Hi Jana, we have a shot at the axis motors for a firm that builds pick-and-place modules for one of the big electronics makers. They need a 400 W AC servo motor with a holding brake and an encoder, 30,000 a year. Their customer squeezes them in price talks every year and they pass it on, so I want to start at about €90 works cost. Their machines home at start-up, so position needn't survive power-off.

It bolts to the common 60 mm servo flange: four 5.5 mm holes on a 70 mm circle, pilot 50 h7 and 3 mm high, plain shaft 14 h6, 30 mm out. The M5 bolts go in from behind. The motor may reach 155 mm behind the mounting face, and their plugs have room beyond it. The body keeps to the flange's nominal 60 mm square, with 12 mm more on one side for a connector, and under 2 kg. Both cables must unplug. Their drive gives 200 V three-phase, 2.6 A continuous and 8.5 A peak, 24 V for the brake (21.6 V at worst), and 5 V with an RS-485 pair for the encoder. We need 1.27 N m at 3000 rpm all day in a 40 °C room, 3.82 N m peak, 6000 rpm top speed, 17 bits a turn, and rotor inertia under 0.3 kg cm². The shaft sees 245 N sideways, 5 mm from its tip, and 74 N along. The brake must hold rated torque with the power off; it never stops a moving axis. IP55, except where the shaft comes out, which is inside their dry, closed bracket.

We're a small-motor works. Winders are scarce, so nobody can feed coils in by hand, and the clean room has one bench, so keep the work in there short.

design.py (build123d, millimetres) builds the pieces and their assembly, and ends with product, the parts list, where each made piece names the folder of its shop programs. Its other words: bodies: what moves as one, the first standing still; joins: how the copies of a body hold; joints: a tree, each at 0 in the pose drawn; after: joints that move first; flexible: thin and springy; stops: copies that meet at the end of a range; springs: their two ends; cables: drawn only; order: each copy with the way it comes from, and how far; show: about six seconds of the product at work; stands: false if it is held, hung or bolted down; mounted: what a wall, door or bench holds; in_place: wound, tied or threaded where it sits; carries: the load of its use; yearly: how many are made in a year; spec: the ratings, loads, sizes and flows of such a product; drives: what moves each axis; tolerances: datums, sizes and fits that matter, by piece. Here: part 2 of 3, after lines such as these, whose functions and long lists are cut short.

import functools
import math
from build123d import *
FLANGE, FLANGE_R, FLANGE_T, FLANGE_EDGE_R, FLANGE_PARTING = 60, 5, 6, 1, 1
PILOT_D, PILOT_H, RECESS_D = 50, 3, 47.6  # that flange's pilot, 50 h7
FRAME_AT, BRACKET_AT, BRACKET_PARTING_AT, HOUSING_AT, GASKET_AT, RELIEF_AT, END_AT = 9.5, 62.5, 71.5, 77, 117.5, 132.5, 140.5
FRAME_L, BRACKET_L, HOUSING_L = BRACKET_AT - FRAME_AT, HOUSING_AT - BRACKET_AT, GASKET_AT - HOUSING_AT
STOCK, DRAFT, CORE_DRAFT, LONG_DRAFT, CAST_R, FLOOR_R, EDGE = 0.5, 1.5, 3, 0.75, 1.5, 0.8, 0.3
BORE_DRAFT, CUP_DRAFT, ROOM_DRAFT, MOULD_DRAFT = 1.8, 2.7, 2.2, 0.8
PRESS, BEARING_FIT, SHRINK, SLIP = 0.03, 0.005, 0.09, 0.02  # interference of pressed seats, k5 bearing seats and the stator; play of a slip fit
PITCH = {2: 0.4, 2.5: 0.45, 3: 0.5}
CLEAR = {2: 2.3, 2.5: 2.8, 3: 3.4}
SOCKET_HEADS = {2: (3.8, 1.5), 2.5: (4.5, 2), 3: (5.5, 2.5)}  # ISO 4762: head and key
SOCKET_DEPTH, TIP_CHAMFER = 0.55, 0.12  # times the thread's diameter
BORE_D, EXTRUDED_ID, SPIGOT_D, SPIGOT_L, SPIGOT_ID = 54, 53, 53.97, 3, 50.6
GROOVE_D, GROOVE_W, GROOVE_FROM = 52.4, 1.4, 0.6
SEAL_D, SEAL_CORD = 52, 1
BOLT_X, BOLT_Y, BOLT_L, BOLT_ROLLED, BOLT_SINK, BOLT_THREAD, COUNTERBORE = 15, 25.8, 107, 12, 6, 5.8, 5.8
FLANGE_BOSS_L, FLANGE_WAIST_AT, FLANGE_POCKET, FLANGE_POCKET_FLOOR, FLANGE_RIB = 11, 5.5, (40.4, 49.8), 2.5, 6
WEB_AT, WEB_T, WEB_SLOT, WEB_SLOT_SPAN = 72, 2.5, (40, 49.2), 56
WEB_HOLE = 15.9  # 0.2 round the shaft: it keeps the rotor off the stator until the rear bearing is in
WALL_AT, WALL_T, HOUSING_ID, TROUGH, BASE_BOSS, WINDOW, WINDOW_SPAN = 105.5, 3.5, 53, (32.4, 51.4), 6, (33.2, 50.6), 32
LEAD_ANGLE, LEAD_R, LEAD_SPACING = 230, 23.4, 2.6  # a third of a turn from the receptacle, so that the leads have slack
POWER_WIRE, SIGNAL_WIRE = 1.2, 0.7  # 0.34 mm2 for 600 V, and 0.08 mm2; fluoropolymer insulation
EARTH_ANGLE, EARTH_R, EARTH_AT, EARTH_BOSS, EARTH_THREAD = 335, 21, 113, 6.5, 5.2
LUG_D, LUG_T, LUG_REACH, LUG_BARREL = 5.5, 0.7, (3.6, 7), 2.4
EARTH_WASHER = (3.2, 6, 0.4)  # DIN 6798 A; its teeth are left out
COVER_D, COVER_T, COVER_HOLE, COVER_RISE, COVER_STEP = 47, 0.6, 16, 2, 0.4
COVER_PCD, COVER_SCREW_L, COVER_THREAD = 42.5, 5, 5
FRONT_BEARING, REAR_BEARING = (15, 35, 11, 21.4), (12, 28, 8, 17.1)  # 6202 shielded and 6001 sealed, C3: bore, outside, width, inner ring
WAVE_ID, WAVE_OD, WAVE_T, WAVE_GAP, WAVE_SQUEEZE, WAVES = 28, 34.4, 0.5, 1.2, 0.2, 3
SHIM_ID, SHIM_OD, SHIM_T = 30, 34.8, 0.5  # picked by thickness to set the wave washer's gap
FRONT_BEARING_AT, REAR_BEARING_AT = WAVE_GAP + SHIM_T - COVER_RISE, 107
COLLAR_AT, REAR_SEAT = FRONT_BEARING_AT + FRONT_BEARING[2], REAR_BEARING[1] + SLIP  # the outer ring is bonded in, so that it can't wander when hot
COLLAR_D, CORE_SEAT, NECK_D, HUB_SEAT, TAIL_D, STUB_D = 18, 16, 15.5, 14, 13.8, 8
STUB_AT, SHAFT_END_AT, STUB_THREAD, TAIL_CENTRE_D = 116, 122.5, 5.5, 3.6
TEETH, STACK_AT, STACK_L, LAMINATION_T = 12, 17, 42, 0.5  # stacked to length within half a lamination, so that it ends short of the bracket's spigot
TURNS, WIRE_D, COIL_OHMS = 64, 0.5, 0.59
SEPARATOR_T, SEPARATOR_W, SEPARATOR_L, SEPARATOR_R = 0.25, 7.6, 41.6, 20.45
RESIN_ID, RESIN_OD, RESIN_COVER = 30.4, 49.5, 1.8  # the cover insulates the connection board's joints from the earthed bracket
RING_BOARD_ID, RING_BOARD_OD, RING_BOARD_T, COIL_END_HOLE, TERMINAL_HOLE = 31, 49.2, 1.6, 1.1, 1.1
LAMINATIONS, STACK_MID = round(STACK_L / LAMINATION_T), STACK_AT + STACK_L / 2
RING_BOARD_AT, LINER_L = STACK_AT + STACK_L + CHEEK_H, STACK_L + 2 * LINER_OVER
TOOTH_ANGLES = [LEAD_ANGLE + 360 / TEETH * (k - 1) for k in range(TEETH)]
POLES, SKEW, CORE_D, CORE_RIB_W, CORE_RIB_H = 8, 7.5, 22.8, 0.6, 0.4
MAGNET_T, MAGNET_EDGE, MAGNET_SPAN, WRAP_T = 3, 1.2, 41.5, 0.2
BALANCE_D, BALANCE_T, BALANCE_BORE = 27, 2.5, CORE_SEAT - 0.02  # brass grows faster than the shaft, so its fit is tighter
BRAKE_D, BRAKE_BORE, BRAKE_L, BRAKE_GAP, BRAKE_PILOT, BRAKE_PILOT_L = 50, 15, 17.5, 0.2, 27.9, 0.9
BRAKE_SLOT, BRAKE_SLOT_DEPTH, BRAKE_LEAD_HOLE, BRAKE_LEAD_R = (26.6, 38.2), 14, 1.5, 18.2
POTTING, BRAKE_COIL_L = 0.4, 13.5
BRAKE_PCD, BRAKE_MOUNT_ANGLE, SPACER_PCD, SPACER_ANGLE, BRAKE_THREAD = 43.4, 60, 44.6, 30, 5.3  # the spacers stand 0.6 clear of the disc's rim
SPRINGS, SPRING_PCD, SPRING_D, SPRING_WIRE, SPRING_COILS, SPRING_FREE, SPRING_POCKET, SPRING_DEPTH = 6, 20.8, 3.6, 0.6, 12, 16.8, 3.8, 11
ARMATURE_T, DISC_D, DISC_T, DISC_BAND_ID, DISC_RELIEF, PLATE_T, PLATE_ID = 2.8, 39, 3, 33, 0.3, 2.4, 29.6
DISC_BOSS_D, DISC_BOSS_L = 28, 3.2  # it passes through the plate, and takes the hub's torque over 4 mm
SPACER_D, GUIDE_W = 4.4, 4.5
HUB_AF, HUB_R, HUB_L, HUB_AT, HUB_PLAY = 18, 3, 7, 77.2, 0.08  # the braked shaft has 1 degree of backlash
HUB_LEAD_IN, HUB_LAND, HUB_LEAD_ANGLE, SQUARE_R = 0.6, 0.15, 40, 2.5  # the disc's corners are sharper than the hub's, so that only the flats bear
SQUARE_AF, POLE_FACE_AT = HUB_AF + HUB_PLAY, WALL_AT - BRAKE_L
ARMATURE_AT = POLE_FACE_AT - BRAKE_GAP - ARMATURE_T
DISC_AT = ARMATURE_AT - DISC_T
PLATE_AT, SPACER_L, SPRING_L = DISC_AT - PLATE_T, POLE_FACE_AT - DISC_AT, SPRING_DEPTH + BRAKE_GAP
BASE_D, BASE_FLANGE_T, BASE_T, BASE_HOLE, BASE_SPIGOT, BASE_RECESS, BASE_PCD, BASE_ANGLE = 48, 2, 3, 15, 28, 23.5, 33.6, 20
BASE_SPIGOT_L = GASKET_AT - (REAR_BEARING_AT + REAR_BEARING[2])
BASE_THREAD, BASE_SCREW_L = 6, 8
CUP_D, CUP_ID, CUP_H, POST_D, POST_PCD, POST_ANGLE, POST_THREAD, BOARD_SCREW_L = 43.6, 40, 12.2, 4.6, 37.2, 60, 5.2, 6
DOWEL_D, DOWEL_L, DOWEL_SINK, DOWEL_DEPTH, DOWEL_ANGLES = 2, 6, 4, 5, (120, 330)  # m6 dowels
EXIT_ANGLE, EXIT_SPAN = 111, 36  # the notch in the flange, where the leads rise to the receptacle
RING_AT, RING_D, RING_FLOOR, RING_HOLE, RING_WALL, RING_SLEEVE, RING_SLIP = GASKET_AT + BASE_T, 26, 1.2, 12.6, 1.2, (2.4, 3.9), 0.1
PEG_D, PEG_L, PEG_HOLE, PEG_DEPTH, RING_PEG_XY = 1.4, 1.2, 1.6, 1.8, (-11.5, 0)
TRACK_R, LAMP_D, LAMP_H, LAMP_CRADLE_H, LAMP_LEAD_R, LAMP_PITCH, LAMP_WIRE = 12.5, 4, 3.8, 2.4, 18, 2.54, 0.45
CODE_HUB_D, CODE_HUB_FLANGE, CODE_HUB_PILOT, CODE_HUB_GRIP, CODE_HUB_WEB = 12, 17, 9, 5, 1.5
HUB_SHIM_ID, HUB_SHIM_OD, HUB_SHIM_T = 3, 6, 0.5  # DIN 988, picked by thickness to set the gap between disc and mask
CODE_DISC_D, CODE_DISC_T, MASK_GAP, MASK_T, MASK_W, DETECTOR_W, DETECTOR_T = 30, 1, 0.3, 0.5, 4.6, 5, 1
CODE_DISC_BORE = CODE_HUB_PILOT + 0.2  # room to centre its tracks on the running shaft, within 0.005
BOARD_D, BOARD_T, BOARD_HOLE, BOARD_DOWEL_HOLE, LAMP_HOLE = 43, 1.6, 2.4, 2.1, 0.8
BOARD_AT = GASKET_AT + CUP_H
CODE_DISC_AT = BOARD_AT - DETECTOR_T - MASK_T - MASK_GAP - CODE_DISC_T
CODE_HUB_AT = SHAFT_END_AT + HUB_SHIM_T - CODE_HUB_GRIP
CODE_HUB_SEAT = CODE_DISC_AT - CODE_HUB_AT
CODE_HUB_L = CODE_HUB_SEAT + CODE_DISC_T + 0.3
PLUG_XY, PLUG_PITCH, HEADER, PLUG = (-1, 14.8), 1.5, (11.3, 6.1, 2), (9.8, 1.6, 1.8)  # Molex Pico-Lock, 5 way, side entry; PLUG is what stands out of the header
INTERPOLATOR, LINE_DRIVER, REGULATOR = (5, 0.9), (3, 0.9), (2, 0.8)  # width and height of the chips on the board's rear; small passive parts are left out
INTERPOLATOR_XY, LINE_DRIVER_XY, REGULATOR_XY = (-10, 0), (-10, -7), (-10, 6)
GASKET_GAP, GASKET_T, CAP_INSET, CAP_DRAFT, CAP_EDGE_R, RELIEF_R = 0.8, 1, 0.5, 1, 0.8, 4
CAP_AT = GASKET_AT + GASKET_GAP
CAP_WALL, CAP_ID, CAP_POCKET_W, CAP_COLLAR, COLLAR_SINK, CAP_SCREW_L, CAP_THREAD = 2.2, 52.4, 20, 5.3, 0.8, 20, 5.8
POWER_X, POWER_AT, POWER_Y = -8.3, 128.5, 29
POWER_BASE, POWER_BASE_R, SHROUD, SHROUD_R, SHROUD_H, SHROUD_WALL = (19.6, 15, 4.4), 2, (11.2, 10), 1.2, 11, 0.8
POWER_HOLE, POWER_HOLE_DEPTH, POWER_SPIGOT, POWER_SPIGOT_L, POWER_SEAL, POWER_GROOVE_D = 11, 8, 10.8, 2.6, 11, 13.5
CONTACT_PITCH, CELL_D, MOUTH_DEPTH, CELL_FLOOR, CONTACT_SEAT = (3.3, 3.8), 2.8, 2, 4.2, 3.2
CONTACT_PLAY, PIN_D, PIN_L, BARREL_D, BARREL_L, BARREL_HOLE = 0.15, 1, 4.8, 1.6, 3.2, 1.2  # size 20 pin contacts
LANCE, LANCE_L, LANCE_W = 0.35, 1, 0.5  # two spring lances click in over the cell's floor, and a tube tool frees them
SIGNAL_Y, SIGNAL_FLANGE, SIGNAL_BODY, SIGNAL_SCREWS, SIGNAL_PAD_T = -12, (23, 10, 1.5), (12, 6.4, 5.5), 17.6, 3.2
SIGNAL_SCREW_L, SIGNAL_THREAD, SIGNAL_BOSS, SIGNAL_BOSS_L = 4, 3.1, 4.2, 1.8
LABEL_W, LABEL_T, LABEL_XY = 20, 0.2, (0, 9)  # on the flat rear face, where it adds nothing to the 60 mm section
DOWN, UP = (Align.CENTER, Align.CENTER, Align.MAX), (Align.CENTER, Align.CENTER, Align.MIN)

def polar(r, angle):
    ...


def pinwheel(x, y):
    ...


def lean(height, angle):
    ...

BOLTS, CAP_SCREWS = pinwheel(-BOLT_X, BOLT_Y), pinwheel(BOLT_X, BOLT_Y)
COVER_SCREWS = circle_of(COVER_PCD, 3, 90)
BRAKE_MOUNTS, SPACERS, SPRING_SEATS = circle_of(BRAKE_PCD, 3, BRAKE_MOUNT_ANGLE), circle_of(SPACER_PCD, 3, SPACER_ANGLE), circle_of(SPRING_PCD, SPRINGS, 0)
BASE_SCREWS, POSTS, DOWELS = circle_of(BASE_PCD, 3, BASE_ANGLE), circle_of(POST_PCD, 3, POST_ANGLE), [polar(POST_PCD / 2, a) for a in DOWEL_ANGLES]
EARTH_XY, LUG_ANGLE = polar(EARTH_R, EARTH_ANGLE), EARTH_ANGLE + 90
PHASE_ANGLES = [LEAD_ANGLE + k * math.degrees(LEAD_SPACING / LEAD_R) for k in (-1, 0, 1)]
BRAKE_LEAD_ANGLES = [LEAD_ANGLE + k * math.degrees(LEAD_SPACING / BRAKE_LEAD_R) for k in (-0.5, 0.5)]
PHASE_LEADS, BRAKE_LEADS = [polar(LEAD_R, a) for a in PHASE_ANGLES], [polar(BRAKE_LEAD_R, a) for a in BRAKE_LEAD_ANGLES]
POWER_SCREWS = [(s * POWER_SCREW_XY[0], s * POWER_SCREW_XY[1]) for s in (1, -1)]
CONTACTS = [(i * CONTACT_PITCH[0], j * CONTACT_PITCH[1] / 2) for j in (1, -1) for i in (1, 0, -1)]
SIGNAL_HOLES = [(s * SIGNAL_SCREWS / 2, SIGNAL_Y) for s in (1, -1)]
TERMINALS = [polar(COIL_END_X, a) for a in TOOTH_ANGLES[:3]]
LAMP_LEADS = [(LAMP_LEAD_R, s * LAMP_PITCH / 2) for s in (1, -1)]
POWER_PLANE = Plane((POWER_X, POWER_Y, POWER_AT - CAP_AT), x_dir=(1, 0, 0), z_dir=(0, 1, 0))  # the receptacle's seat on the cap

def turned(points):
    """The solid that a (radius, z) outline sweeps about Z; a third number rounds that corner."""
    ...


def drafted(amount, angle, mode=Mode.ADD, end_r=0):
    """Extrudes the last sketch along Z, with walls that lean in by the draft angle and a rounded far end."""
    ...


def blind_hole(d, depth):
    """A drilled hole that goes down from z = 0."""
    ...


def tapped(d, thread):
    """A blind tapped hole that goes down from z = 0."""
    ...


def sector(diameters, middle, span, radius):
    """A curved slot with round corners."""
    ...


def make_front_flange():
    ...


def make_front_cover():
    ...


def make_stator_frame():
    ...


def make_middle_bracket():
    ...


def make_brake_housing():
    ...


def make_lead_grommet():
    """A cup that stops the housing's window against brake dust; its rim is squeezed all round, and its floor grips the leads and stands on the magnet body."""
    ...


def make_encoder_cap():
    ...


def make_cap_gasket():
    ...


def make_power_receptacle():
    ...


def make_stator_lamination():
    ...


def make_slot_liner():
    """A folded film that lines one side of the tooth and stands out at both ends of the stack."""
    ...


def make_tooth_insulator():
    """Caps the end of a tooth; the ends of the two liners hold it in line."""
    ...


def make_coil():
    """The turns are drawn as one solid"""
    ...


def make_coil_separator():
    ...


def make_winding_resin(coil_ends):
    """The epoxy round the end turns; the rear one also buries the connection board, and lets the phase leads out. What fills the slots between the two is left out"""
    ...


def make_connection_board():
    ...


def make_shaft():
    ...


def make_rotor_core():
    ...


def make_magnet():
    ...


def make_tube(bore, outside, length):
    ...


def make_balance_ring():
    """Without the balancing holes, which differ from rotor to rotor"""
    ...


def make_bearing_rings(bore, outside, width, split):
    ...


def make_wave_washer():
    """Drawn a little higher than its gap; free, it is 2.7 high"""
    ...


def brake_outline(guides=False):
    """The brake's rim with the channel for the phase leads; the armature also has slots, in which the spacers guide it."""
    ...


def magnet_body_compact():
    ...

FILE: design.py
def make_brake_magnet_body():
    with BuildPart() as body:
        add(magnet_body_compact())
        with Locations(*SPRING_SEATS):
            Cylinder(SPRING_POCKET / 2, SPRING_DEPTH, align=UP, mode=Mode.SUBTRACT)
        with Locations(*SPACERS):
            add(tapped(2.5, BRAKE_THREAD), rotation=(180, 0, 0), mode=Mode.SUBTRACT)
        with Locations(*[(x, y, BRAKE_L) for x, y in BRAKE_MOUNTS]):
            add(tapped(3, BRAKE_THREAD), mode=Mode.SUBTRACT)
        with Locations(*BRAKE_LEADS):
            Hole(BRAKE_LEAD_HOLE / 2)
    return body.part


def make_brake_armature():
    with BuildPart() as armature:
        extrude(brake_outline(guides=True), ARMATURE_T)
        Hole(BRAKE_BORE / 2)
    return armature.part


def disc_moulding(stock):
    """The disc without its square, with stock on both friction bands."""
    a, b, boss = DISC_BAND_ID / 2, DISC_D / 2, DISC_BOSS_D / 2
    return turned([(0, -DISC_BOSS_L), (boss - lean(DISC_BOSS_L + DISC_RELIEF, DRAFT), -DISC_BOSS_L), (boss, DISC_RELIEF, FLOOR_R), (a - DISC_RELIEF, DISC_RELIEF), (a + stock, -stock), (b, -stock),
                   (b, DISC_T + stock), (a + stock, DISC_T + stock), (a - DISC_RELIEF, DISC_T - DISC_RELIEF), (0, DISC_T - DISC_RELIEF)])


def square_lead_in():
    with BuildPart() as funnel:
        with BuildSketch(Plane.XY.offset(-DISC_BOSS_L)):
            RectangleRounded(SQUARE_AF + 2 * HUB_LEAD_IN, SQUARE_AF + 2 * HUB_LEAD_IN, SQUARE_R + HUB_LEAD_IN)
        drafted(2 * HUB_LEAD_IN, 45)
    return funnel.part


def make_friction_disc():
    with BuildPart() as disc:
        add(disc_moulding(0))
        with BuildSketch():
            RectangleRounded(SQUARE_AF, SQUARE_AF, SQUARE_R)
        extrude(amount=DISC_T + DISC_BOSS_L, both=True, mode=Mode.SUBTRACT)
        add(square_lead_in(), mode=Mode.SUBTRACT)
    return disc.part


def make_brake_plate():
    with BuildPart() as plate:
        with BuildSketch():
            add(brake_outline())
            Circle(PLATE_ID / 2, mode=Mode.SUBTRACT)
            with Locations(*SPACERS):
                Circle(CLEAR[2.5] / 2, mode=Mode.SUBTRACT)
        extrude(amount=PLATE_T)
    return plate.part


def hub_outline(stock):
    return RectangleRounded(HUB_AF + 2 * stock, HUB_AF + 2 * stock, HUB_R + 3 * stock, mode=Mode.PRIVATE)


def hub_compact(stock):
    """The hub with stock on its bore and flats; both ends have a lead-in for the disc, which ends in a land for the punch."""
    with BuildPart() as hub:
        with BuildSketch(Plane.XY.offset(HUB_LEAD_IN)):
            add(hub_outline(stock))
        extrude(amount=HUB_L - 2 * HUB_LEAD_IN)
        for z, way in ((HUB_LEAD_IN, -1), (HUB_L - HUB_LEAD_IN, 1)):
            with BuildSketch(Plane.XY.offset(z)):
                RectangleRounded(HUB_AF - 2 * HUB_LAND, HUB_AF - 2 * HUB_LAND, HUB_R - HUB_LAND)
            drafted(way * HUB_LEAD_IN, HUB_LEAD_ANGLE)
        Hole(HUB_SEAT / 2 - stock)
    return hub.part


def make_brake_hub():
    return hub_compact(0)


def make_brake_spacer():
    return make_tube(CLEAR[2.5], SPACER_D, SPACER_L)


def make_brake_spring():
    """The room that the coiled spring takes as fitted"""
    return make_tube(SPRING_D - 2 * SPRING_WIRE, SPRING_D, SPRING_L)


# ---------------------------------------------------------------- encoder
def base_casting():
    r, spigot, hole, recess, cup = BASE_D / 2 + STOCK, BASE_SPIGOT / 2 + STOCK, BASE_HOLE / 2 - STOCK, BASE_RECESS / 2, CUP_D / 2
    low, top = -BASE_SPIGOT_L - STOCK, CUP_H + STOCK
    with BuildPart() as casting:
        add(turned([(hole + lean(BASE_T, 2 * CORE_DRAFT), BASE_T), (hole, 0), (recess - lean(-low, 2 * CORE_DRAFT), 0, FLOOR_R), (recess, low), (spigot - 0.1, low), (spigot, -STOCK), (r, -STOCK),
                    (r - lean(BASE_FLANGE_T + STOCK, CORE_DRAFT), BASE_FLANGE_T), (cup, BASE_FLANGE_T, STOCK), (cup - lean(top - BASE_FLANGE_T, DRAFT), top), (hole + lean(BASE_T, 2 * CORE_DRAFT), top)]))
        with BuildSketch(Plane.XY.offset(top)) as room:  # posts in the wall take the board's screws and dowels
            Circle(CUP_ID / 2)
            with Locations(*POSTS, *DOWELS):
                Circle(POST_D / 2, mode=Mode.SUBTRACT)
            fillet(room.vertices().filter_by(lambda v: math.hypot(v.X, v.Y) > POST_PCD / 2 and abs(v.Y) > STOCK), CAST_R)
        drafted(BASE_T - top, CORE_DRAFT, Mode.SUBTRACT, STOCK)
        with BuildSketch(Plane.XY.offset(BASE_FLANGE_T + STOCK)):
            add(sector((CUP_D, FLANGE), EXIT_ANGLE, EXIT_SPAN, CAST_R))
        drafted(-BASE_FLANGE_T - 2 * STOCK, CORE_DRAFT, Mode.SUBTRACT)
    return casting.part


def make_encoder_base():
    """Its spigot is centred in the rear bearing's bore and takes that bearing's thrust; its flange covers the leads' trough."""
    r, spigot, hole = BASE_D / 2, BASE_SPIGOT / 2, BASE_HOLE / 2
    with BuildPart() as base:
        add(base_casting())
        add(turned([(hole, CUP_H), (r, CUP_H), (r, 0), (spigot, 0), (spigot, EDGE - BASE_SPIGOT_L), (spigot - EDGE, -BASE_SPIGOT_L), (hole, -BASE_SPIGOT_L)]), mode=Mode.INTERSECT)
        with Locations(*[(x, y, BASE_T) for x, y in BASE_SCREWS]):
            Hole(CLEAR[2.5] / 2)
        with Locations(*[(x, y, CUP_H) for x, y in POSTS]):
            add(tapped(2, POST_THREAD), mode=Mode.SUBTRACT)
        with Locations(*[(x, y, CUP_H) for x, y in DOWELS]):
            add(blind_hole(DOWEL_D, DOWEL_DEPTH), mode=Mode.SUBTRACT)
        with Locations((*RING_PEG_XY, BASE_T)):
            add(blind_hole(PEG_HOLE, PEG_DEPTH), mode=Mode.SUBTRACT)
    return base.part


def make_dust_ring():
    """Its sleeve is a gap seal round the encoder's hub and its pilot in the base; a peg clocks the lamp."""
    sleeve_r, (down, up) = (BASE_HOLE - RING_SLIP) / 2, RING_SLEEVE
    with BuildPart() as ring:
        with BuildSketch():
            Circle(RING_D / 2)
            with Locations((TRACK_R, 0)):
                SlotCenterPoint((0, 0), (LAMP_LEAD_R - TRACK_R - LAMP_D / 2, 0), LAMP_D + 2 * RING_WALL + 0.2)
        drafted(RING_FLOOR, MOULD_DRAFT)
        for length in (-down, up):
            with BuildSketch():
                Circle(sleeve_r)
            drafted(length, MOULD_DRAFT, end_r=EDGE)
        with Locations(RING_PEG_XY):
            Cylinder(PEG_D / 2, PEG_L, align=DOWN)
        with BuildSketch(Plane.XY.offset(RING_FLOOR)):  # cradle for the lamp
            with Locations((TRACK_R, 0)):
                Circle(LAMP_D / 2 + RING_WALL)
                Circle(LAMP_D / 2 + 0.05, mode=Mode.SUBTRACT)
                Rectangle(LAMP_D, LAMP_PITCH + 2 * LAMP_WIRE, align=(Align.MIN, Align.CENTER), mode=Mode.SUBTRACT)
        extrude(amount=LAMP_CRADLE_H)
        bore = RING_HOLE / 2
        add(turned([(0, -down), (bore + lean(down, MOULD_DRAFT), -down), (bore, 0), (bore + lean(up, MOULD_DRAFT), up), (0, up)]), mode=Mode.SUBTRACT)
    return ring.part


def make_encoder_hub():
    seat, floor = CODE_HUB_SEAT, CODE_HUB_GRIP + CODE_HUB_WEB
    top, bore, body = CODE_HUB_L, STUB_D / 2, CODE_HUB_D / 2
    with BuildPart() as hub:
        add(turned([(bore + EDGE, 0), (body, 0), (body, seat - CODE_HUB_WEB), (CODE_HUB_FLANGE / 2, seat - CODE_HUB_WEB), (CODE_HUB_FLANGE / 2, seat), (CODE_HUB_PILOT / 2, seat),
                    (CODE_HUB_PILOT / 2, top), (COUNTERBORE / 2, top), (COUNTERBORE / 2, floor), (CLEAR[3] / 2, floor), (CLEAR[3] / 2, CODE_HUB_GRIP), (bore, CODE_HUB_GRIP), (bore, EDGE)]))
    return hub.part


def make_encoder_board():
    with BuildPart() as board:
        with BuildSketch():
            Circle(BOARD_D / 2)
            with Locations(*POSTS):
                Circle(BOARD_HOLE / 2, mode=Mode.SUBTRACT)
            with Locations(*DOWELS):
                Circle(BOARD_DOWEL_HOLE / 2, mode=Mode.SUBTRACT)
            with Locations(*LAMP_LEADS):
                Circle(LAMP_HOLE / 2, mode=Mode.SUBTRACT)
        extrude(amount=BOARD_T)
    return board.part


def make_encoder_lamp():
    """A lensed infrared diode; its leads pass the disc's rim to the board."""
    reach = LAMP_LEAD_R - TRACK_R
    with BuildPart() as lamp:
        Cylinder(LAMP_D / 2, LAMP_H, align=UP)
        fillet(lamp.edges().sort_by(Axis.Z)[-1], 1.4)
        for _, y in LAMP_LEADS:
            with Locations((0, y, LAMP_WIRE)):
                Box(reach, LAMP_WIRE, LAMP_WIRE, align=(Align.MIN, Align.CENTER, Align.MIN))
            with Locations((reach, y, LAMP_WIRE)):
                Box(LAMP_WIRE, LAMP_WIRE, CUP_H - BASE_T - RING_FLOOR + BOARD_T + 0.3, align=UP)
    return lamp.part


def make_board_connector():
    """The keyed plug is drawn latched in its header, as one piece"""
    with BuildPart() as connector:
        Box(*HEADER, align=UP)
        with Locations((0, -(HEADER[1] + PLUG[1]) / 2, HEADER[2])):
            Box(*PLUG, align=DOWN)
    return connector.part


def make_chip(width, height):
    with BuildPart() as chip:
        Box(width, width, height, align=UP)
    return chip.part


# ---------------------------------------------------------------- bought parts
def make_cap_screw(d, length):
    (head, key), tip = SOCKET_HEADS[d], TIP_CHAMFER * d
    with BuildPart() as screw:
        add(turned([(0, -length), (d / 2 - tip, -length), (d / 2, tip - length), (d / 2, 0), (head / 2, 0), (head / 2, 0.9 * d), (head / 2 - 0.08 * d, d), (0, d)]))
        with BuildSketch(Plane.XY.offset(d)):
            RegularPolygon(key / 2, 6, major_radius=False)
        extrude(amount=-SOCKET_DEPTH * d, mode=Mode.SUBTRACT)
    return screw.part


def make_through_bolt():
    return make_cap_screw(3, BOLT_L)


def make_dowel():
    with BuildPart() as dowel:
        Cylinder(DOWEL_D / 2, DOWEL_L, align=UP)
        chamfer(dowel.edges().filter_by(GeomType.CIRCLE), 0.1 * DOWEL_D)
    return dowel.part


def make_pan_screw(d, length):
    head, height = {2: (4, 1.6), 2.5: (5, 2.1), 3: (5.6, 2.4)}[d]
    with BuildPart() as screw:
        Cylinder(head / 2, height, align=UP)
        fillet(screw.edges().sort_by(Axis.Z)[-1], height / 2)
        Cylinder(d / 2, length, align=DOWN)
        chamfer(screw.edges().sort_by(Axis.Z)[0], TIP_CHAMFER * d)
        for plane in (Plane.XZ, Plane.YZ):
            with BuildSketch(plane):
                Polygon((-0.58 * d, height), (-0.2 * d, height / 4), (0.2 * d, height / 4), (0.58 * d, height), align=None)
            extrude(amount=0.13 * d, both=True, mode=Mode.SUBTRACT)
    return screw.part


def make_o_ring(bore, cord):
    with BuildPart() as ring:
        Torus((bore + cord) / 2, cord / 2)
    return ring.part


def make_power_contact():
    barrel, pin, catch = BARREL_L, PIN_D / 2, BARREL_L + CELL_FLOOR - CONTACT_SEAT + 0.05
    with BuildPart() as contact:
        add(turned([(BARREL_HOLE / 2, 0), (BARREL_D / 2, 0), (BARREL_D / 2, barrel), (pin, barrel), (pin, barrel + PIN_L - EDGE),
                    (pin - EDGE, barrel + PIN_L), (0, barrel + PIN_L), (0, barrel - STOCK), (BARREL_HOLE / 2, barrel - STOCK)]))
        with BuildSketch(Plane.YZ):
            Polygon((-pin - LANCE, catch), (pin + LANCE, catch), (pin - 0.1, catch + LANCE_L), (0.1 - pin, catch + LANCE_L), align=None)
        extrude(amount=LANCE_W / 2, both=True)
    return contact.part


def make_warning_label():
    with BuildPart() as label:
        Box(LABEL_W, LABEL_W, LABEL_T, align=UP)
    return label.part


def make_earth_lug():
    start, end = LUG_REACH
    with BuildPart() as lug:
        Cylinder(LUG_D / 2, LUG_T, align=UP)
        Box(start + 1, LUG_BARREL - 0.4, LUG_T, align=(Align.MIN, Align.CENTER, Align.MIN))
        Hole(CLEAR[3] / 2 - 0.1)
        with BuildSketch(Plane.YZ.offset(start)):
            with Locations((0, LUG_BARREL / 2 + 0.1)):
                Circle(LUG_BARREL / 2)
        extrude(amount=end - start)
    return lug.part


def make_encoder_receptacle():
    with BuildPart() as socket:
        with BuildSketch():
            RectangleRounded(*SIGNAL_FLANGE[:2], CAST_R)
            with GridLocations(SIGNAL_SCREWS, 0, 2, 1):
                Circle(CLEAR[2] / 2, mode=Mode.SUBTRACT)
        extrude(amount=SIGNAL_FLANGE[2])
        with BuildSketch():
            RectangleRounded(*SIGNAL_BODY[:2], CAST_R)
        extrude(amount=-SIGNAL_BODY[2])
        with BuildSketch(Plane.XY.offset(SIGNAL_FLANGE[2])) as mouth:  # two cut corners key the plug
            Rectangle(SIGNAL_BODY[0] - 2, SIGNAL_BODY[1] - 2)
            chamfer(mouth.vertices().group_by(Axis.Y)[0], 1.2)
            with GridLocations(1.6, 0, 5, 1):
                Circle(0.3, mode=Mode.SUBTRACT)
        extrude(amount=-5, mode=Mode.SUBTRACT)
    return socket.part


# ---------------------------------------------------------------- places in the product
MOTOR = Plane((0, 0, FLANGE / 2), x_dir=(-1, 0, 0), z_dir=(0, 1, 0)).location


def at(z, xy=(0, 0), turn=0, flip=False):
    """A place at the station z; flip points the piece's Z to the front."""
    return MOTOR * Location((*xy, z), (0, 0, turn)) * Rotation(180 if flip else 0, 0, 0)


def on_top(xy=(0, 0), z=0):
    """A place on the power receptacle's seat."""
    return at(CAP_AT) * POWER_PLANE.location * Location((*xy, z))


def spot(x, y, z):
    return [-x, z, FLANGE / 2 + y]


def heading(x, y, z):
    return [-x, z, y]


SEAL_OFFSET = GROOVE_FROM + GROOVE_W / 2
ROWS = [(STACK_AT, -SKEW / 2), (STACK_MID, SKEW / 2)]

if __name__ == "__main__":
    lamination, liner, insulator, coil, separator = make_stator_lamination(), make_slot_liner(), make_tooth_insulator(), make_coil(), make_coil_separator()
    core, magnet, balance_ring = make_rotor_core(), make_magnet(), make_balance_ring()
    front_inner, front_outer = make_bearing_rings(*FRONT_BEARING)
    rear_inner, rear_outer = make_bearing_rings(*REAR_BEARING)
    spring, spacer, contact, seal = make_brake_spring(), make_brake_spacer(), make_power_contact(), make_o_ring(SEAL_D, SEAL_CORD)
    bolt, cap_screw, brake_screw, plate_screw = make_through_bolt(), make_cap_screw(3, CAP_SCREW_L), make_cap_screw(3, 8), make_cap_screw(2.5, 12)
    base_screw, board_screw, cover_screw, power_screw = make_cap_screw(2.5, BASE_SCREW_L), make_cap_screw(2, BOARD_SCREW_L), make_pan_screw(2, COVER_SCREW_L), make_pan_screw(2, 8)
    assembly = Compound(children=[
        at(0) * make_front_flange(),  # Front flange-1
        at(0) * make_front_cover(),  # Front cover-1
        *[at(-COVER_T, xy, flip=True) * cover_screw for xy in COVER_SCREWS],  # Cover screw, thread lock
        at(FRAME_AT) * make_stator_frame(),  # Stator frame-1
        at(BRACKET_AT) * make_middle_bracket(),  # Middle bracket-1
        at(HOUSING_AT) * make_brake_housing(),  # Brake housing-1
        *[at(z) * seal for z in (FRAME_AT + SEAL_OFFSET, BRACKET_AT - SEAL_OFFSET, HOUSING_AT + SEAL_OFFSET)],  # Housing O-ring
        *[at(GASKET_AT - BOLT_SINK, xy) * bolt for xy in BOLTS],  # Through bolt
        *[at(STACK_AT + k * LAMINATION_T, turn=a) * lamination for a in TOOTH_ANGLES for k in range(LAMINATIONS)],  # Stator lamination
        *[at(STACK_MID, turn=a, flip=flip) * liner for a in TOOTH_ANGLES for flip in (False, True)],  # Slot liner
        *[at(z, turn=a, flip=z == STACK_AT) * insulator for a in TOOTH_ANGLES for z in (STACK_AT, STACK_AT + STACK_L)],  # Tooth insulator
        *[at(STACK_MID, turn=a) * coil for a in TOOTH_ANGLES],  # Stator coil
        *[at(STACK_MID, turn=a + 180 / TEETH) * Plane((SEPARATOR_R, 0, 0), x_dir=(0, 0, 1), z_dir=(0, 1, 0)).location * separator for a in TOOTH_ANGLES],  # Coil separator
        at(STACK_AT, turn=LEAD_ANGLE, flip=True) * make_winding_resin(False),  # Front winding resin-1
        at(STACK_AT + STACK_L, turn=LEAD_ANGLE) * make_winding_resin(True),  # Rear winding resin-1
        at(RING_BOARD_AT) * make_connection_board(),  # Connection board-1
        at(0) * make_shaft(),  # Shaft-1
        *[at(z, turn=skew) * core for z, skew in ROWS],  # Rotor core
        *[at(z, turn=skew + 360 * k / POLES) * magnet for z, skew in ROWS for k in range(POLES)],  # Rotor magnet
        at(STACK_AT) * make_tube(CORE_D + 2 * MAGNET_T, CORE_D + 2 * (MAGNET_T + WRAP_T), STACK_L),  # Rotor wrap-1
        *[at(z) * balance_ring for z in (STACK_AT - BALANCE_T, STACK_AT + STACK_L)],  # Balance ring
        at(FRONT_BEARING_AT) * front_inner,  # Front bearing inner ring-1
        at(FRONT_BEARING_AT) * front_outer,  # Front bearing outer ring-1
        at(FRONT_BEARING_AT - SHIM_T) * make_tube(SHIM_ID, SHIM_OD, SHIM_T),  # Bearing shim-1
        at(REAR_BEARING_AT) * rear_inner,  # Rear bearing inner ring-1
        at(REAR_BEARING_AT) * rear_outer,  # Rear bearing outer ring-1
        at(WAVE_GAP / 2 - COVER_RISE) * make_wave_washer(),  # Wave washer-1
        at(POLE_FACE_AT) * make_brake_magnet_body(),  # Brake magnet body-1
        at(POLE_FACE_AT + BRAKE_SLOT_DEPTH - BRAKE_COIL_L) * make_tube(BRAKE_SLOT[0] + POTTING, BRAKE_SLOT[1] - POTTING, BRAKE_COIL_L),  # Brake coil-1
        *[at(POLE_FACE_AT - BRAKE_GAP, xy) * spring for xy in SPRING_SEATS],  # Brake spring
        at(ARMATURE_AT) * make_brake_armature(),  # Brake armature-1
        at(DISC_AT) * make_friction_disc(),  # Friction disc-1
        at(PLATE_AT) * make_brake_plate(),  # Brake plate-1
        *[at(DISC_AT, xy) * spacer for xy in SPACERS],  # Brake spacer
        *[at(PLATE_AT, xy, flip=True) * plate_screw for xy in SPACERS],  # Brake plate screw, thread lock
        *[at(WALL_AT + WALL_T, xy) * brake_screw for xy in BRAKE_MOUNTS],  # Brake screw, thread lock
        at(HUB_AT) * make_brake_hub(),  # Brake hub-1
        at(WALL_AT, turn=LEAD_ANGLE) * make_lead_grommet(),  # Lead grommet-1
        at(EARTH_AT, EARTH_XY, turn=LUG_ANGLE) * make_earth_lug(),  # Earth lug-1
        at(EARTH_AT + LUG_T, EARTH_XY) * make_tube(*EARTH_WASHER),  # Earth lock washer-1
        at(EARTH_AT + LUG_T + EARTH_WASHER[2], EARTH_XY) * make_pan_screw(3, 5),  # Earth screw-1
        at(GASKET_AT) * make_encoder_base(),  # Encoder base-1
        *[at(RING_AT, xy) * base_screw for xy in BASE_SCREWS],  # Encoder base screw, thread lock
        *[at(BOARD_AT - DOWEL_SINK, xy) * make_dowel() for xy in DOWELS],  # Encoder dowel
        at(RING_AT) * make_dust_ring(),  # Dust ring-1
        at(RING_AT + RING_FLOOR, (TRACK_R, 0)) * make_encoder_lamp(),  # Encoder lamp-1
        at(SHAFT_END_AT) * make_tube(HUB_SHIM_ID + 0.05, HUB_SHIM_OD, HUB_SHIM_T),  # Encoder shim-1
        at(CODE_HUB_AT) * make_encoder_hub(),  # Encoder hub-1
        at(CODE_DISC_AT) * make_tube(CODE_DISC_BORE, CODE_DISC_D, CODE_DISC_T),  # Code disc-1
        at(SHAFT_END_AT + HUB_SHIM_T + CODE_HUB_WEB) * make_cap_screw(3, 6),  # Encoder hub screw, thread lock-1
        at(BOARD_AT - DETECTOR_T - MASK_T, (TRACK_R, 0)) * make_chip(MASK_W, MASK_T),  # Encoder mask-1
        at(BOARD_AT - DETECTOR_T, (TRACK_R, 0)) * make_chip(DETECTOR_W, DETECTOR_T),  # Encoder detector-1
        at(BOARD_AT) * make_encoder_board(),  # Encoder board-1
        at(BOARD_AT + BOARD_T, PLUG_XY) * make_board_connector(),  # Encoder board connector-1
        at(BOARD_AT + BOARD_T, INTERPOLATOR_XY) * make_chip(*INTERPOLATOR),  # Encoder interpolator-1
        at(BOARD_AT + BOARD_T, LINE_DRIVER_XY) * make_chip(*LINE_DRIVER),  # Encoder line driver-1
        at(BOARD_AT + BOARD_T, REGULATOR_XY) * make_chip(*REGULATOR),  # Encoder regulator-1
        *[at(BOARD_AT + BOARD_T, xy) * board_screw for xy in POSTS],  # Encoder board screw, thread lock

        at(GASKET_AT - (GASKET_T - GASKET_GAP) / 2) * make_cap_gasket(),  # Cap gasket-1
        at(CAP_AT) * make_encoder_cap(),  # Encoder cap-1
        *[at(RELIEF_AT, xy) * cap_screw for xy in CAP_SCREWS],  # Cap screw, thread lock
        on_top() * make_power_receptacle(),  # Power receptacle-1
        on_top(z=0.4 * SEAL_CORD) * make_o_ring(POWER_SEAL, SEAL_CORD),  # Receptacle O-ring-1
        *[on_top(xy, CONTACT_SEAT - BARREL_L) * contact for xy in CONTACTS],  # Power contact
        *[on_top(xy, POWER_BASE[2]) * power_screw for xy in POWER_SCREWS],  # Power receptacle screw, thread lock
        at(END_AT - SIGNAL_FLANGE[2], (0, SIGNAL_Y)) * make_encoder_receptacle(),  # Encoder receptacle-1
        *[at(END_AT, xy) * make_pan_screw(2, SIGNAL_SCREW_L) for xy in SIGNAL_HOLES],  # Encoder receptacle screw, thread lock
        at(END_AT, LABEL_XY) * make_warning_label(),  # Warning label-1
    ])


# ---------------------------------------------------------------- wiring
LEAD_BEND, LEAD_PITCH, TROUGH_LEVEL, PHASE_LANE, INNER_LANE = 4.2, 1.35, 113.3, 23.9, 22.6
LOOP_R, LOOP_RUN, LOOP_PITCH, LOOP_AT = 4, (7, 10), 0.8, 134.2
BACK, FRONT, UPWARD = heading(0, 0, 1), heading(0, 0, -1), heading(0, 1, 0)
PINS = [(POWER_X + u, POWER_AT - v) for u, v in CONTACTS]  # x and z of U, V, W, earth, brake +, brake -


def wire(d, colour, *points):
    return {"d": d, "finish": f"{colour} plastic", "through": [["body", spot(*point), way] for point, way in points]}


def to_contact(k, r, start, level):
    """Runs in the trough from the angle start, rises through the base's notch and turns up into contact k; the rear row rises between the front row's leads.
    The run round the trough is the slack that brings the contacts out through the cap's hole."""
    (x, z), spigot_end = PINS[k], POWER_Y - POWER_SPIGOT_L
    rise_x = x + CONTACT_PITCH[0] / 2 * (k >= 3)
    rise_y = min(math.sqrt(r ** 2 - rise_x ** 2), spigot_end - LEAD_BEND)
    rise = math.degrees(math.atan2(rise_y, rise_x))
    way = 1 if start < rise else -1
    last, bend = rise - way * math.degrees(LEAD_BEND / r), spigot_end - rise_y
    run = [((*polar(r, a), level), heading(*polar(1, a + 90 * way), 0)) for a in (start + (last - start) * n / 4 for n in range(5))]
    return [*run, ((rise_x, rise_y, level + LEAD_BEND), BACK), ((rise_x, rise_y, z - bend), BACK), ((x, spigot_end, z), UPWARD), ((x, POWER_Y + CONTACT_SEAT - BARREL_L, z), UPWARD)]


def phase_lead(k, colour):
    angle, level = PHASE_ANGLES[k], TROUGH_LEVEL + k * LEAD_PITCH
    return wire(POWER_WIRE, colour, *[((*TERMINALS[k], RING_BOARD_AT + RING_BOARD_T + z), BACK) for z in (0, RESIN_COVER)],
                *[((*PHASE_LEADS[k], z), BACK) for z in (PLATE_AT, level - LEAD_BEND)],
                *to_contact(k, PHASE_LANE, angle - math.degrees(LEAD_BEND / LEAD_R), level))


def earth_lead():
    x, y = (a + b for a, b in zip(EARTH_XY, polar(LUG_REACH[1], LUG_ANGLE)))
    level = EARTH_AT + LUG_BARREL / 2 + 0.1
    return wire(POWER_WIRE, "green", ((x, y, level), heading(*polar(1, LUG_ANGLE), 0)), *to_contact(3, INNER_LANE, BASE_ANGLE, level))


def brake_lead(k):
    level, turned_at = TROUGH_LEVEL + (k + 1) * LEAD_PITCH, BRAKE_LEAD_ANGLES[k] - math.degrees(LEAD_BEND / BRAKE_LEAD_R)
    return wire(POWER_WIRE, "black", *[((*BRAKE_LEADS[k], z), BACK) for z in (POLE_FACE_AT + BRAKE_SLOT_DEPTH, level - LEAD_BEND)],
                ((*polar(BRAKE_LEAD_R + 0.5, turned_at), level), heading(*polar(1, turned_at - 85), 0)), *to_contact(4 + k, INNER_LANE, BRAKE_MOUNT_ANGLE + 110, level))


def signal_lead(k, colour):
    """From the board's plug to the receptacle, in a loop that lets the plug be reached under the lifted cap."""
    x, mouth, end = (k - 2) * LOOP_PITCH, PLUG_XY[1] - HEADER[1] / 2 - PLUG[1], SIGNAL_Y + SIGNAL_BODY[1] / 2
    down, right, left, (near, far) = heading(0, -1, 0), heading(1, 0, 0), heading(-1, 0, 0), LOOP_RUN
    return wire(SIGNAL_WIRE, colour, ((PLUG_XY[0] + (k - 2) * PLUG_PITCH, mouth, BOARD_AT + BOARD_T + HEADER[2] / 2), down),
                *[((u, end + 3 * LOOP_R + x, LOOP_AT), right) for u in (near, far)], ((far + LOOP_R + x, end + 2 * LOOP_R, LOOP_AT), down),
                *[((u, end + LOOP_R - x, LOOP_AT), left) for u in (far, LOOP_R)], ((x, end, LOOP_AT), down))


# ---------------------------------------------------------------- product
def copies(name, count, first=1):
    return [f"{name}-{k}" for k in range(first, first + count)]


def put(names, way, travel, **more):
    return {"put": [names] if isinstance(names, str) else names, "from": way, "travel": travel, **more}


def made(name, material, finish, **more):
    return {name: {"folder": name.lower().replace(" ", "_"), "material": material, "finish": finish, **more}}


def stack(k):
    return copies("Stator lamination", LAMINATIONS, k * LAMINATIONS + 1)


def segment_group(k):
    first, *others = stack(k)
    return {"group": f"segment {k + 1}", "steps": [
        {"put": [first]}, *[put(name, BACK, 5) for name in others],
        *[put(f"Slot liner-{2 * k + n}", outward(TOOTH_ANGLES[k] + side), 6) for n, side in ((1, 90), (2, -90))],
        put(f"Tooth insulator-{2 * k + 1}", FRONT, 8), put(f"Tooth insulator-{2 * k + 2}", BACK, 8), {"put": [f"Stator coil-{k + 1}"], "in_place": "wound"}]}


def outward(angle):
    return heading(*polar(1, angle), 0)


def seat(d, z, size, position=None, **more):
    """The tolerance of a round face on the piece's axis."""
    return {"at": [d / 2, 0, z], "size": size, **({"position": position} if position else {}), **more}


def face(r, z, place):
    return {"at": [0, r, z], "place": place}


def spigot(z, way, position=None):
    return [seat(SPIGOT_D, z + way * SPIGOT_LAND, "h7", position), seat(GROOVE_D, z + way * SEAL_OFFSET, "h9")]


def flats(across, z):
    return [{"at": [x, y, z], "place": 0.02} for x, y in pinwheel(across / 2, 0)]


JOINT_R, SPIGOT_LAND = BORE_D / 2 + 1.5, (GROOVE_FROM + GROOVE_W + SPIGOT_L - EDGE) / 2
K5_SEAT = [0.001 - BEARING_FIT, 0.009 - BEARING_FIT]
MAGNETS = copies("Rotor magnet", 2 * POLES)
MAGNET_ANGLES = [skew + 360 * k / POLES for _, skew in ROWS for k in range(POLES)]
BOLT_THREADS = [{"male": False, "d": 3, "pitch": PITCH[3], "from": [x, y, FRAME_AT], "to": [x, y, FRAME_AT - BOLT_THREAD]} for x, y in BOLTS]
PAINT = "#2b2d2c paint"

product = {
    "name": "AC servo motor, 400 W, 60 mm flange, with holding brake and encoder",
    "yearly": 30000,
    "pieces": {
        **made("Front flange", "aluminium A380", "aluminium", threads=BOLT_THREADS),
        **made("Front cover", "steel DC01", "black paint"),
        **made("Stator frame", "aluminium 6063-T6", PAINT),
        **made("Middle bracket", "aluminium A380", PAINT),
        **made("Brake housing", "aluminium A380", PAINT),
        **made("Encoder cap", "aluminium A380", PAINT),
        **made("Through bolt", "bolt steel 23MnB4", "blackened steel", threads=[{"male": True, "d": 3, "pitch": PITCH[3], "from": [0, 0, -BOLT_L], "to": [0, 0, BOLT_ROLLED - BOLT_L]}]),
        **made("Cap gasket", "rubber FKM", "black rubber"),
        **made("Lead grommet", "rubber FKM", "black rubber"),
        **made("Stator lamination", "electrical steel M400-50A", "steel"),
        **made("Slot liner", "PEN", "white plastic"),
        **made("Tooth insulator", "PPS-GF40", "#c9b48a plastic"),
        **made("Coil separator", "PEN", "white plastic"),
        **made("Connection board", "FR4", "green plastic"),
        **made("Shaft", "steel C45", "steel"),
        **made("Rotor core", "sintered steel", "steel"),
        **made("Balance ring", "brass C360", "brass"),
        **made("Brake magnet body", "sintered steel", "blackened steel"),
        **made("Brake spring", "spring steel", "steel"),
        **made("Brake armature", "steel DC01", "blackened steel"),
        **made("Friction disc", "bakelite", "brown plastic"),
        **made("Brake plate", "steel DC01", "blackened steel"),
        **made("Brake spacer", "free-cutting steel 11SMnPb30", "steel"),
        **made("Brake hub", "sintered steel", "steel"),
        **made("Encoder base", "aluminium A380", "aluminium"),
        **made("Dust ring", "PBT-GF30", "black plastic"),
        **made("Encoder hub", "aluminium 6061-T6", "aluminium"),
        **made("Encoder board", "FR4", "green plastic"),
        **made("Power receptacle", "PBT-GF30 V0", "black plastic"),
        "Stator coil": {"bought": f"enamelled copper winding wire {WIRE_D} mm, class H, {TURNS} turns, {COIL_OHMS} ohm", "material": "copper", "finish": "copper", "grams": 12.3},
        "Front winding resin": {"bought": "epoxy potting resin, class F", "material": "epoxy", "finish": "#6b4a1e plastic", "grams": 5},
        "Rear winding resin": {"bought": "epoxy potting resin, class F", "material": "epoxy", "finish": "#6b4a1e plastic", "grams": 9},
        "Rotor magnet": {"bought": "sintered NdFeB arc magnet N48SH, 21 x 9 x 3, nickel plated", "material": "neodymium", "finish": "nickel", "grams": 3.5},
        "Rotor wrap": {"bought": "glass-fibre banding tape with epoxy, 0.2 mm", "material": "glass fibre", "finish": "#d9cf9a plastic", "grams": 1.4},
        "Front bearing inner ring": {"bought": "BEARING 6202"},
        "Front bearing outer ring": {"bought": "BEARING 6202"},
        "Rear bearing inner ring": {"bought": "BEARING 6001"},
        "Rear bearing outer ring": {"bought": "BEARING 6001"},
        "Bearing shim": {"bought": "bearing shim washer 30 x 34.8, 0.1 to 1 in steps of 0.1", "material": "spring steel", "finish": "steel", "grams": 1},
        "Wave washer": {"bought": "bearing preload wave washer 28 x 34.4 x 0.5, 2.7 high, 100 N at 1.2 mm", "material": "spring steel", "finish": "blackened steel", "grams": 1.2, "flexible": True},
        "Brake coil": {"bought": "self-bonding copper winding wire 0.2 mm, class H, 1300 turns, 73 ohm, taped, for the 24 V 8 W 1.7 N m brake", "material": "copper", "finish": "copper", "grams": 40},
        "Encoder shim": {"bought": "shim ring DIN 988 3 x 6, 0.1 to 1 in steps of 0.05", "material": "spring steel", "finish": "steel", "grams": 0.08},
        "Code disc": {"bought": "chrome-on-glass encoder disc 30 x 9.2 x 1, 512 lines with pole tracks", "material": "glass", "finish": "clear", "grams": 1.6},
        "Encoder mask": {"bought": "chrome-on-glass encoder reticle 4.6 x 4.6 x 0.5", "material": "glass", "finish": "clear", "grams": 0.03},
        "Encoder detector": {"bought": "photodiode array encoder sensor chip with differential outputs, optical QFN 5 x 5, 3.3 V, 125 C", "material": "epoxy", "finish": "black plastic", "grams": 0.07},
        "Encoder interpolator": {"bought": "programmable sine-cosine interpolator chip, 256-fold, serial output, QFN 5 x 5, 3.3 V, 125 C", "material": "epoxy", "finish": "black plastic", "grams": 0.06},
        "Encoder line driver": {"bought": "RS-485 transceiver chip, half duplex, DFN 3 x 3, 3.3 V, 125 C", "material": "epoxy", "finish": "black plastic", "grams": 0.02},
        "Encoder regulator": {"bought": "linear regulator chip 5 V to 3.3 V, 150 mA, DFN 2 x 2, 125 C", "material": "epoxy", "finish": "black plastic", "grams": 0.01},
        "Encoder lamp": {"bought": "collimated infrared LED 850 nm 20 mA, 125 C, formed leads", "material": "epoxy", "finish": "clear", "grams": 0.2},
        "Power contact": {"bought": "snap-in crimp pin contact size 20 with spring lances, 9 A 250 V, gold plated", "material": "brass C360", "finish": "gold", "grams": 0.07},
        "Earth lug": {"bought": "crimp ring terminal M3", "material": "copper", "finish": "tin", "grams": 0.3},
        "Earth lock washer": {"bought": "serrated lock washer DIN 6798 A 3.2", "material": "spring steel", "finish": "zinc steel", "grams": 0.05},
        "Encoder board connector": {"bought": "Molex Pico-Lock header 504050-0591 with its keyed plug 504051-0501, 150 C", "material": "PA6-GF30", "finish": "black plastic", "grams": 0.3},
        "Encoder receptacle": {"bought": "sealed panel connector socket, 5 way, keyed, with gasket, 125 C", "material": "PBT-GF30", "finish": "black plastic", "grams": 1.5},
        "Warning label": {"bought": "self-adhesive hot surface label ISO 7010 W017, 20 x 20 x 0.2, polyester, 130 C", "material": "PET", "finish": "#f2c200 plastic", "grams": 0.1},
        "Housing O-ring": {"bought": f"ORING {SEAL_D}x{SEAL_CORD}", "material": "rubber FKM"},
        "Receptacle O-ring": {"bought": f"ORING {POWER_SEAL}x{SEAL_CORD}", "material": "rubber FKM"},
        "Encoder dowel": {"bought": f"ISO2338 {DOWEL_D}x{DOWEL_L}"},
        "Cover screw, thread lock": {"bought": f"ISO7045 M2x{COVER_SCREW_L}", "finish": "blackened steel"},
        "Cap screw, thread lock": {"bought": f"ISO4762 M3x{CAP_SCREW_L}", "finish": "blackened steel"},
        "Brake screw, thread lock": {"bought": "ISO4762 M3x8"},
        "Brake plate screw, thread lock": {"bought": "ISO4762 M2.5x12"},
        "Earth screw": {"bought": "ISO7045 M3x5"},
        "Encoder base screw, thread lock": {"bought": f"ISO4762 M2.5x{BASE_SCREW_L}"},
        "Encoder hub screw, thread lock": {"bought": "ISO4762 M3x6"},
        "Encoder board screw, thread lock": {"bought": f"ISO4762 M2x{BOARD_SCREW_L}"},
        "Power receptacle screw, thread lock": {"bought": "ISO7045 M2x8", "finish": "blackened steel"},
        "Encoder receptacle screw, thread lock": {"bought": f"ISO7045 M2x{SIGNAL_SCREW_L}", "finish": "blackened steel"},
    },
    "bodies": {
        "body": ["Front flange-1"],
        # the friction disc turns with the rotor but also floats along its hub, so that it runs free of both plates
        "rotor": ["Shaft-1", *copies("Rotor core", 2), *MAGNETS, "Rotor wrap-1", *copies("Balance ring", 2), "Front bearing inner ring-1", "Rear bearing inner ring-1",
                  "Brake hub-1", "Friction disc-1", "Encoder shim-1", "Encoder hub-1", "Code disc-1", "Encoder hub screw, thread lock-1"],
        "armature": ["Brake armature-1"],
    },
    "joins": [
        *[[a, b, "glue"] for k in range(TEETH) for a, b in zip(stack(k), stack(k)[1:])],  # bonding varnish on the strip, baked in the stacking die
        # a bonded shrink fit: the frame goes on at 200 C over retaining compound and draws the ring of segments shut; at 105 C it is still 0.03 tight
        *[[stack(k)[LAMINATIONS // 2], "Stator frame-1", "glue"] for k in range(TEETH)],
        *[[f"Stator coil-{k // 2 + 1}", f"Tooth insulator-{k + 1}", "tie"] for k in range(2 * TEETH)],
        # the winding holds liners and insulators on the tooth until the resin bonds them
        *[[f"Tooth insulator-{2 * k + 1 + end}", stack(k)[-end], "glue"] for k in range(TEETH) for end in (0, 1)],
        *[[f"Slot liner-{k + 1}", f"Stator coil-{k // 2 + 1}", "glue"] for k in range(2 * TEETH)],
        *[[coil, other, how] for coil in copies("Stator coil", TEETH) for other, how in (("Front winding resin-1", "glue"), ("Rear winding resin-1", "glue"), ("Connection board-1", "solder"))],
        *[[a, b, "glue"] for a, b in zip(copies("Coil separator", TEETH), copies("Stator coil", TEETH))],
        ["Connection board-1", "Rear winding resin-1", "glue"],
        *[[name, "Shaft-1", "press"] for name in (*copies("Rotor core", 2), *copies("Balance ring", 2), "Brake hub-1", "Front bearing inner ring-1", "Rear bearing inner ring-1")],
        *[[name, other, "glue"] for k, name in enumerate(MAGNETS) for other in (f"Rotor core-{k // POLES + 1}", "Rotor wrap-1")],
        ["Brake coil-1", "Brake magnet body-1", "glue"],
        ["Rear bearing outer ring-1", "Brake housing-1", "glue"],
        ["Lead grommet-1", "Brake housing-1", "press"],
        *[[name, "Encoder base-1", "press"] for name in copies("Encoder dowel", 2)],  # pressed in with retaining compound, which holds them where the H7 hole leaves play
        ["Dust ring-1", "Encoder base-1", "glue"],
        ["Encoder hub-1", "Shaft-1", "glue"],  # retaining compound fills the play, and keeps the pole offset
        ["Code disc-1", "Encoder hub-1", "glue"],
        ["Encoder mask-1", "Encoder detector-1", "glue"],
        ["Encoder detector-1", "Encoder board-1", "solder"],
        *[[f"Encoder {chip}-1", "Encoder board-1", "solder"] for chip in ("interpolator", "line driver", "regulator")],
        ["Encoder board connector-1", "Encoder board-1", "solder"],
        ["Encoder lamp-1", "Encoder board-1", "solder"],
        ["Encoder lamp-1", "Dust ring-1", "glue"],
        ["Warning label-1", "Encoder cap-1", "glue"],
        *[[name, "Power receptacle-1", "snap"] for name in copies("Power contact", 6)],
    ],
    "joints": [
        # the springs hold the armature at 0, and the brake coil pulls it to the other end
        {"name": "brake", "type": "slide", "on": "body", "moves": "armature", "at": spot(0, 0, ARMATURE_AT), "axis": BACK, "range": [0, BRAKE_GAP]},
        {"name": "shaft", "type": "hinge", "on": "body", "moves": "rotor", "at": spot(0, 0, 0), "axis": FRONT, "after": {"brake": BRAKE_GAP}},
    ],
    "stops": [
        {"joint": "brake", "at": 0, "between": ["Brake armature-1", "Friction disc-1"]},
        {"joint": "brake", "at": BRAKE_GAP, "between": ["Brake armature-1", "Brake magnet body-1"]},
    ],
    "springs": [{"copy": name, "from": ["armature", spot(*xy, POLE_FACE_AT - BRAKE_GAP)], "to": ["body", spot(*xy, POLE_FACE_AT + SPRING_DEPTH)]}
                for name, xy in zip(copies("Brake spring", SPRINGS), SPRING_SEATS)],
    "drives": [{"joint": "shaft", "by": ["Stator coil-1", "Rotor magnet-1"], "rated": 1.27, "peak": 3.82, "speed": 36000, "brake": True}],
    "carries": [{"on": ["Shaft-1"], "newtons": 245}, {"on": ["Shaft-1"], "newtons": 74, "way": BACK}],
    # Rails, all from the drive in its cabinet, which holds the fuses and the overload trip, and whose stop circuit cuts the phases and lets the brake fall:
    #   200 V three-phase, 2.6 A rated, 8.5 A peak: contacts 1 to 3, red, white and blue leads, connection board, coils in star
    #   protective earth: contact 4, green lead, lug on the brake housing; on to the cap through its four bare collars, and to frame and flange through their bare joint faces
    #   24 V DC, 0.33 A, from the brake relay with its suppressor: contacts 5 and 6, black leads, brake coil
    #   5 V DC, 0.1 A, with the RS-485 pair and the shield: encoder receptacle, five leads, plug J1 of the encoder board, which bonds the shield to the encoder base
    "cables": [
        *[phase_lead(k, colour) for k, colour in enumerate(("red", "white", "blue"))],
        earth_lead(), brake_lead(0), brake_lead(1),
        *[signal_lead(k, colour) for k, colour in enumerate(("red", "black", "blue", "white", "grey"))],
    ],
    "order": [
        *[segment_group(k) for k in range(TEETH)],
        {"group": "stator", "steps": [  # a mandrel holds the ring round and clocks it by the back grooves while the hot frame goes on
            {"put": ["@segment 1"]}, *[put(f"@segment {k + 1}", BACK, 60) for k in range(1, TEETH)],
            put(copies("Coil separator", TEETH), BACK, 52), put("Stator frame-1", FRONT, 55),
            put("Connection board-1", BACK, 10), {"put": ["Front winding resin-1", "Rear winding resin-1"], "in_place": "poured"}]},
        {"group": "rotor", "steps": [
            {"put": ["Shaft-1"]}, put("Balance ring-1", BACK, 110), put("Rotor core-1", BACK, 110), put("Rotor core-2", BACK, 90),
            *[put(name, outward(angle), 10) for name, angle in zip(MAGNETS, MAGNET_ANGLES)],
            {"put": ["Rotor wrap-1"], "in_place": "wound"}, put("Balance ring-2", BACK, 70),
            put(["Front bearing inner ring-1", "Front bearing outer ring-1"], FRONT, 45)]},
        {"group": "brake", "steps": [  # a square mandrel centres and clocks the disc until the springs clamp it; the spacers are picked by length to set the gap
            {"put": ["Brake magnet body-1"]}, put("Brake coil-1", FRONT, 20), put(copies("Brake spring", SPRINGS), FRONT, 15), put("Brake armature-1", FRONT, 10),
            put(copies("Brake spacer", 3), FRONT, 10), put("Friction disc-1", FRONT, 10), put("Brake plate-1", FRONT, 10), put(copies("Brake plate screw, thread lock", 3), FRONT, 15)]},
        {"group": "brake housing", "steps": [
            {"put": ["Brake housing-1"]}, put("@brake", FRONT, 35), put(copies("Brake screw, thread lock", 3), BACK, 20), put("Lead grommet-1", BACK, 15),
            put("Earth lug-1", BACK, 10), put("Earth lock washer-1", BACK, 10), put("Earth screw-1", BACK, 12)]},
        {"group": "bracket", "steps": [{"put": ["Middle bracket-1"]}, put("Housing O-ring-2", FRONT, 6), put("Housing O-ring-3", BACK, 6)]},
        {"group": "encoder base", "steps": [{"put": ["Encoder base-1"]}, put(copies("Encoder dowel", 2), BACK, 8), put("Dust ring-1", BACK, 15), put("Encoder lamp-1", BACK, 12)]},
        {"group": "read head", "steps": [{"put": ["Encoder board-1"]}, put("Encoder detector-1", FRONT, 5), put("Encoder mask-1", FRONT, 5), put(["Encoder interpolator-1", "Encoder line driver-1", "Encoder regulator-1"], BACK, 5), put("Encoder board connector-1", BACK, 5)]},
        {"group": "cap", "steps": [{"put": ["Encoder cap-1"]}, put("Encoder receptacle-1", BACK, 10), put(copies("Encoder receptacle screw, thread lock", 2), BACK, 8), put("Warning label-1", BACK, 8)]},
        # the leads carry their crimped contacts, which pass every opening on the way; they click into the receptacle just above the cap's hole
        {"group": "power receptacle", "steps": [
            {"put": ["Power receptacle-1"]}, put("Receptacle O-ring-1", heading(0, -1, 0), 5), put(copies("Power contact", 6), heading(0, -1, 0), 12)]},
        {"put": ["Front flange-1"]}, put("Housing O-ring-1", BACK, 6), put("@stator", BACK, 15), put("@bracket", BACK, 15),
        # the rotor goes in between centres, and then rests in the front bearing and the bracket's web
        put("@rotor", FRONT, 130), put("Brake hub-1", BACK, 50),
        # the shaft is clocked by the hub's flats, and the brake stays unpowered, with its disc clamped on centre, until the hub has entered
        put("@brake housing", BACK, 50), put(copies("Through bolt", 4), BACK, 115),
        put(["Rear bearing inner ring-1", "Rear bearing outer ring-1"], BACK, 20), put("@encoder base", BACK, 12), put(copies("Encoder base screw, thread lock", 3), BACK, 20),
        put("Bearing shim-1", FRONT, 35), put("Wave washer-1", FRONT, 35), put("Front cover-1", FRONT, 35), put(copies("Cover screw, thread lock", 3), FRONT, 10),
        put("Encoder shim-1", BACK, 12), put("Encoder hub-1", BACK, 16), put("Encoder hub screw, thread lock-1", BACK, 15),
        # the disc is turned to the poles and centred under a camera while the shaft turns in its own bearings, and its glue is then set by ultraviolet light
        put("Code disc-1", BACK, 10),
        put("@read head", BACK, 10), put(copies("Encoder board screw, thread lock", 3), BACK, 12),
        put("Cap gasket-1", BACK, 20), put("@cap", BACK, 22), put(copies("Cap screw, thread lock", 4), BACK, 30),
        put("@power receptacle", UPWARD, 10), put(copies("Power receptacle screw, thread lock", 2), UPWARD, 16),
    ],
    "show": [
        {"move": {"brake": BRAKE_GAP}, "seconds": 0.4}, {"move": {"shaft": 180}, "seconds": 1}, {"move": {"shaft": -90}, "seconds": 1.2},
        {"move": {"shaft": 1080}, "seconds": 3}, {"move": {"brake": 0}, "seconds": 0.4},
    ],
    "tolerances": {
        "Front flange": {"general": "ISO 2768-mK", "datums": [[0, JOINT_R, FRAME_AT], [FRONT_BEARING[1] / 2, 0, FLANGE_WAIST_AT]], "features": [
            seat(PILOT_D, -PILOT_H / 2, "h7", 0.04), seat(FRONT_BEARING[1], FLANGE_WAIST_AT, "H7", ra=0.8), *spigot(FRAME_AT, 1, 0.03), face(PILOT_D / 2 + 2, 0, 0.05)]},
        "Stator frame": {"general": "ISO 2768-mK", "datums": [[0, JOINT_R, 0], [BORE_D / 2, 0, SPIGOT_L / 2]], "features": [
            seat(BORE_D, SPIGOT_L / 2, "H7"), seat(BORE_D, STACK_MID - FRAME_AT, "H7", 0.03), face(JOINT_R, FRAME_L, 0.05)]},
        "Middle bracket": {"general": "ISO 2768-mK", "datums": [[0, JOINT_R, 0], [SPIGOT_D / 2, 0, -SPIGOT_LAND]], "features": [
            *spigot(0, -1), *spigot(BRACKET_L, 1, 0.03), seat(WEB_HOLE, WEB_AT - BRACKET_AT + WEB_T / 2, "H9", 0.03), face(JOINT_R, BRACKET_L, 0.05)]},
        "Brake housing": {"general": "ISO 2768-mK", "datums": [[0, JOINT_R, 0], [BORE_D / 2, 0, SPIGOT_L / 2]], "features": [
            seat(BORE_D, SPIGOT_L / 2, "H7"), seat(REAR_SEAT, HOUSING_L - 5, "H7", 0.02, ra=0.8), face(BASE_PCD / 2, WALL_AT - HOUSING_AT, 0.05), face(JOINT_R, HOUSING_L, 0.05)]},
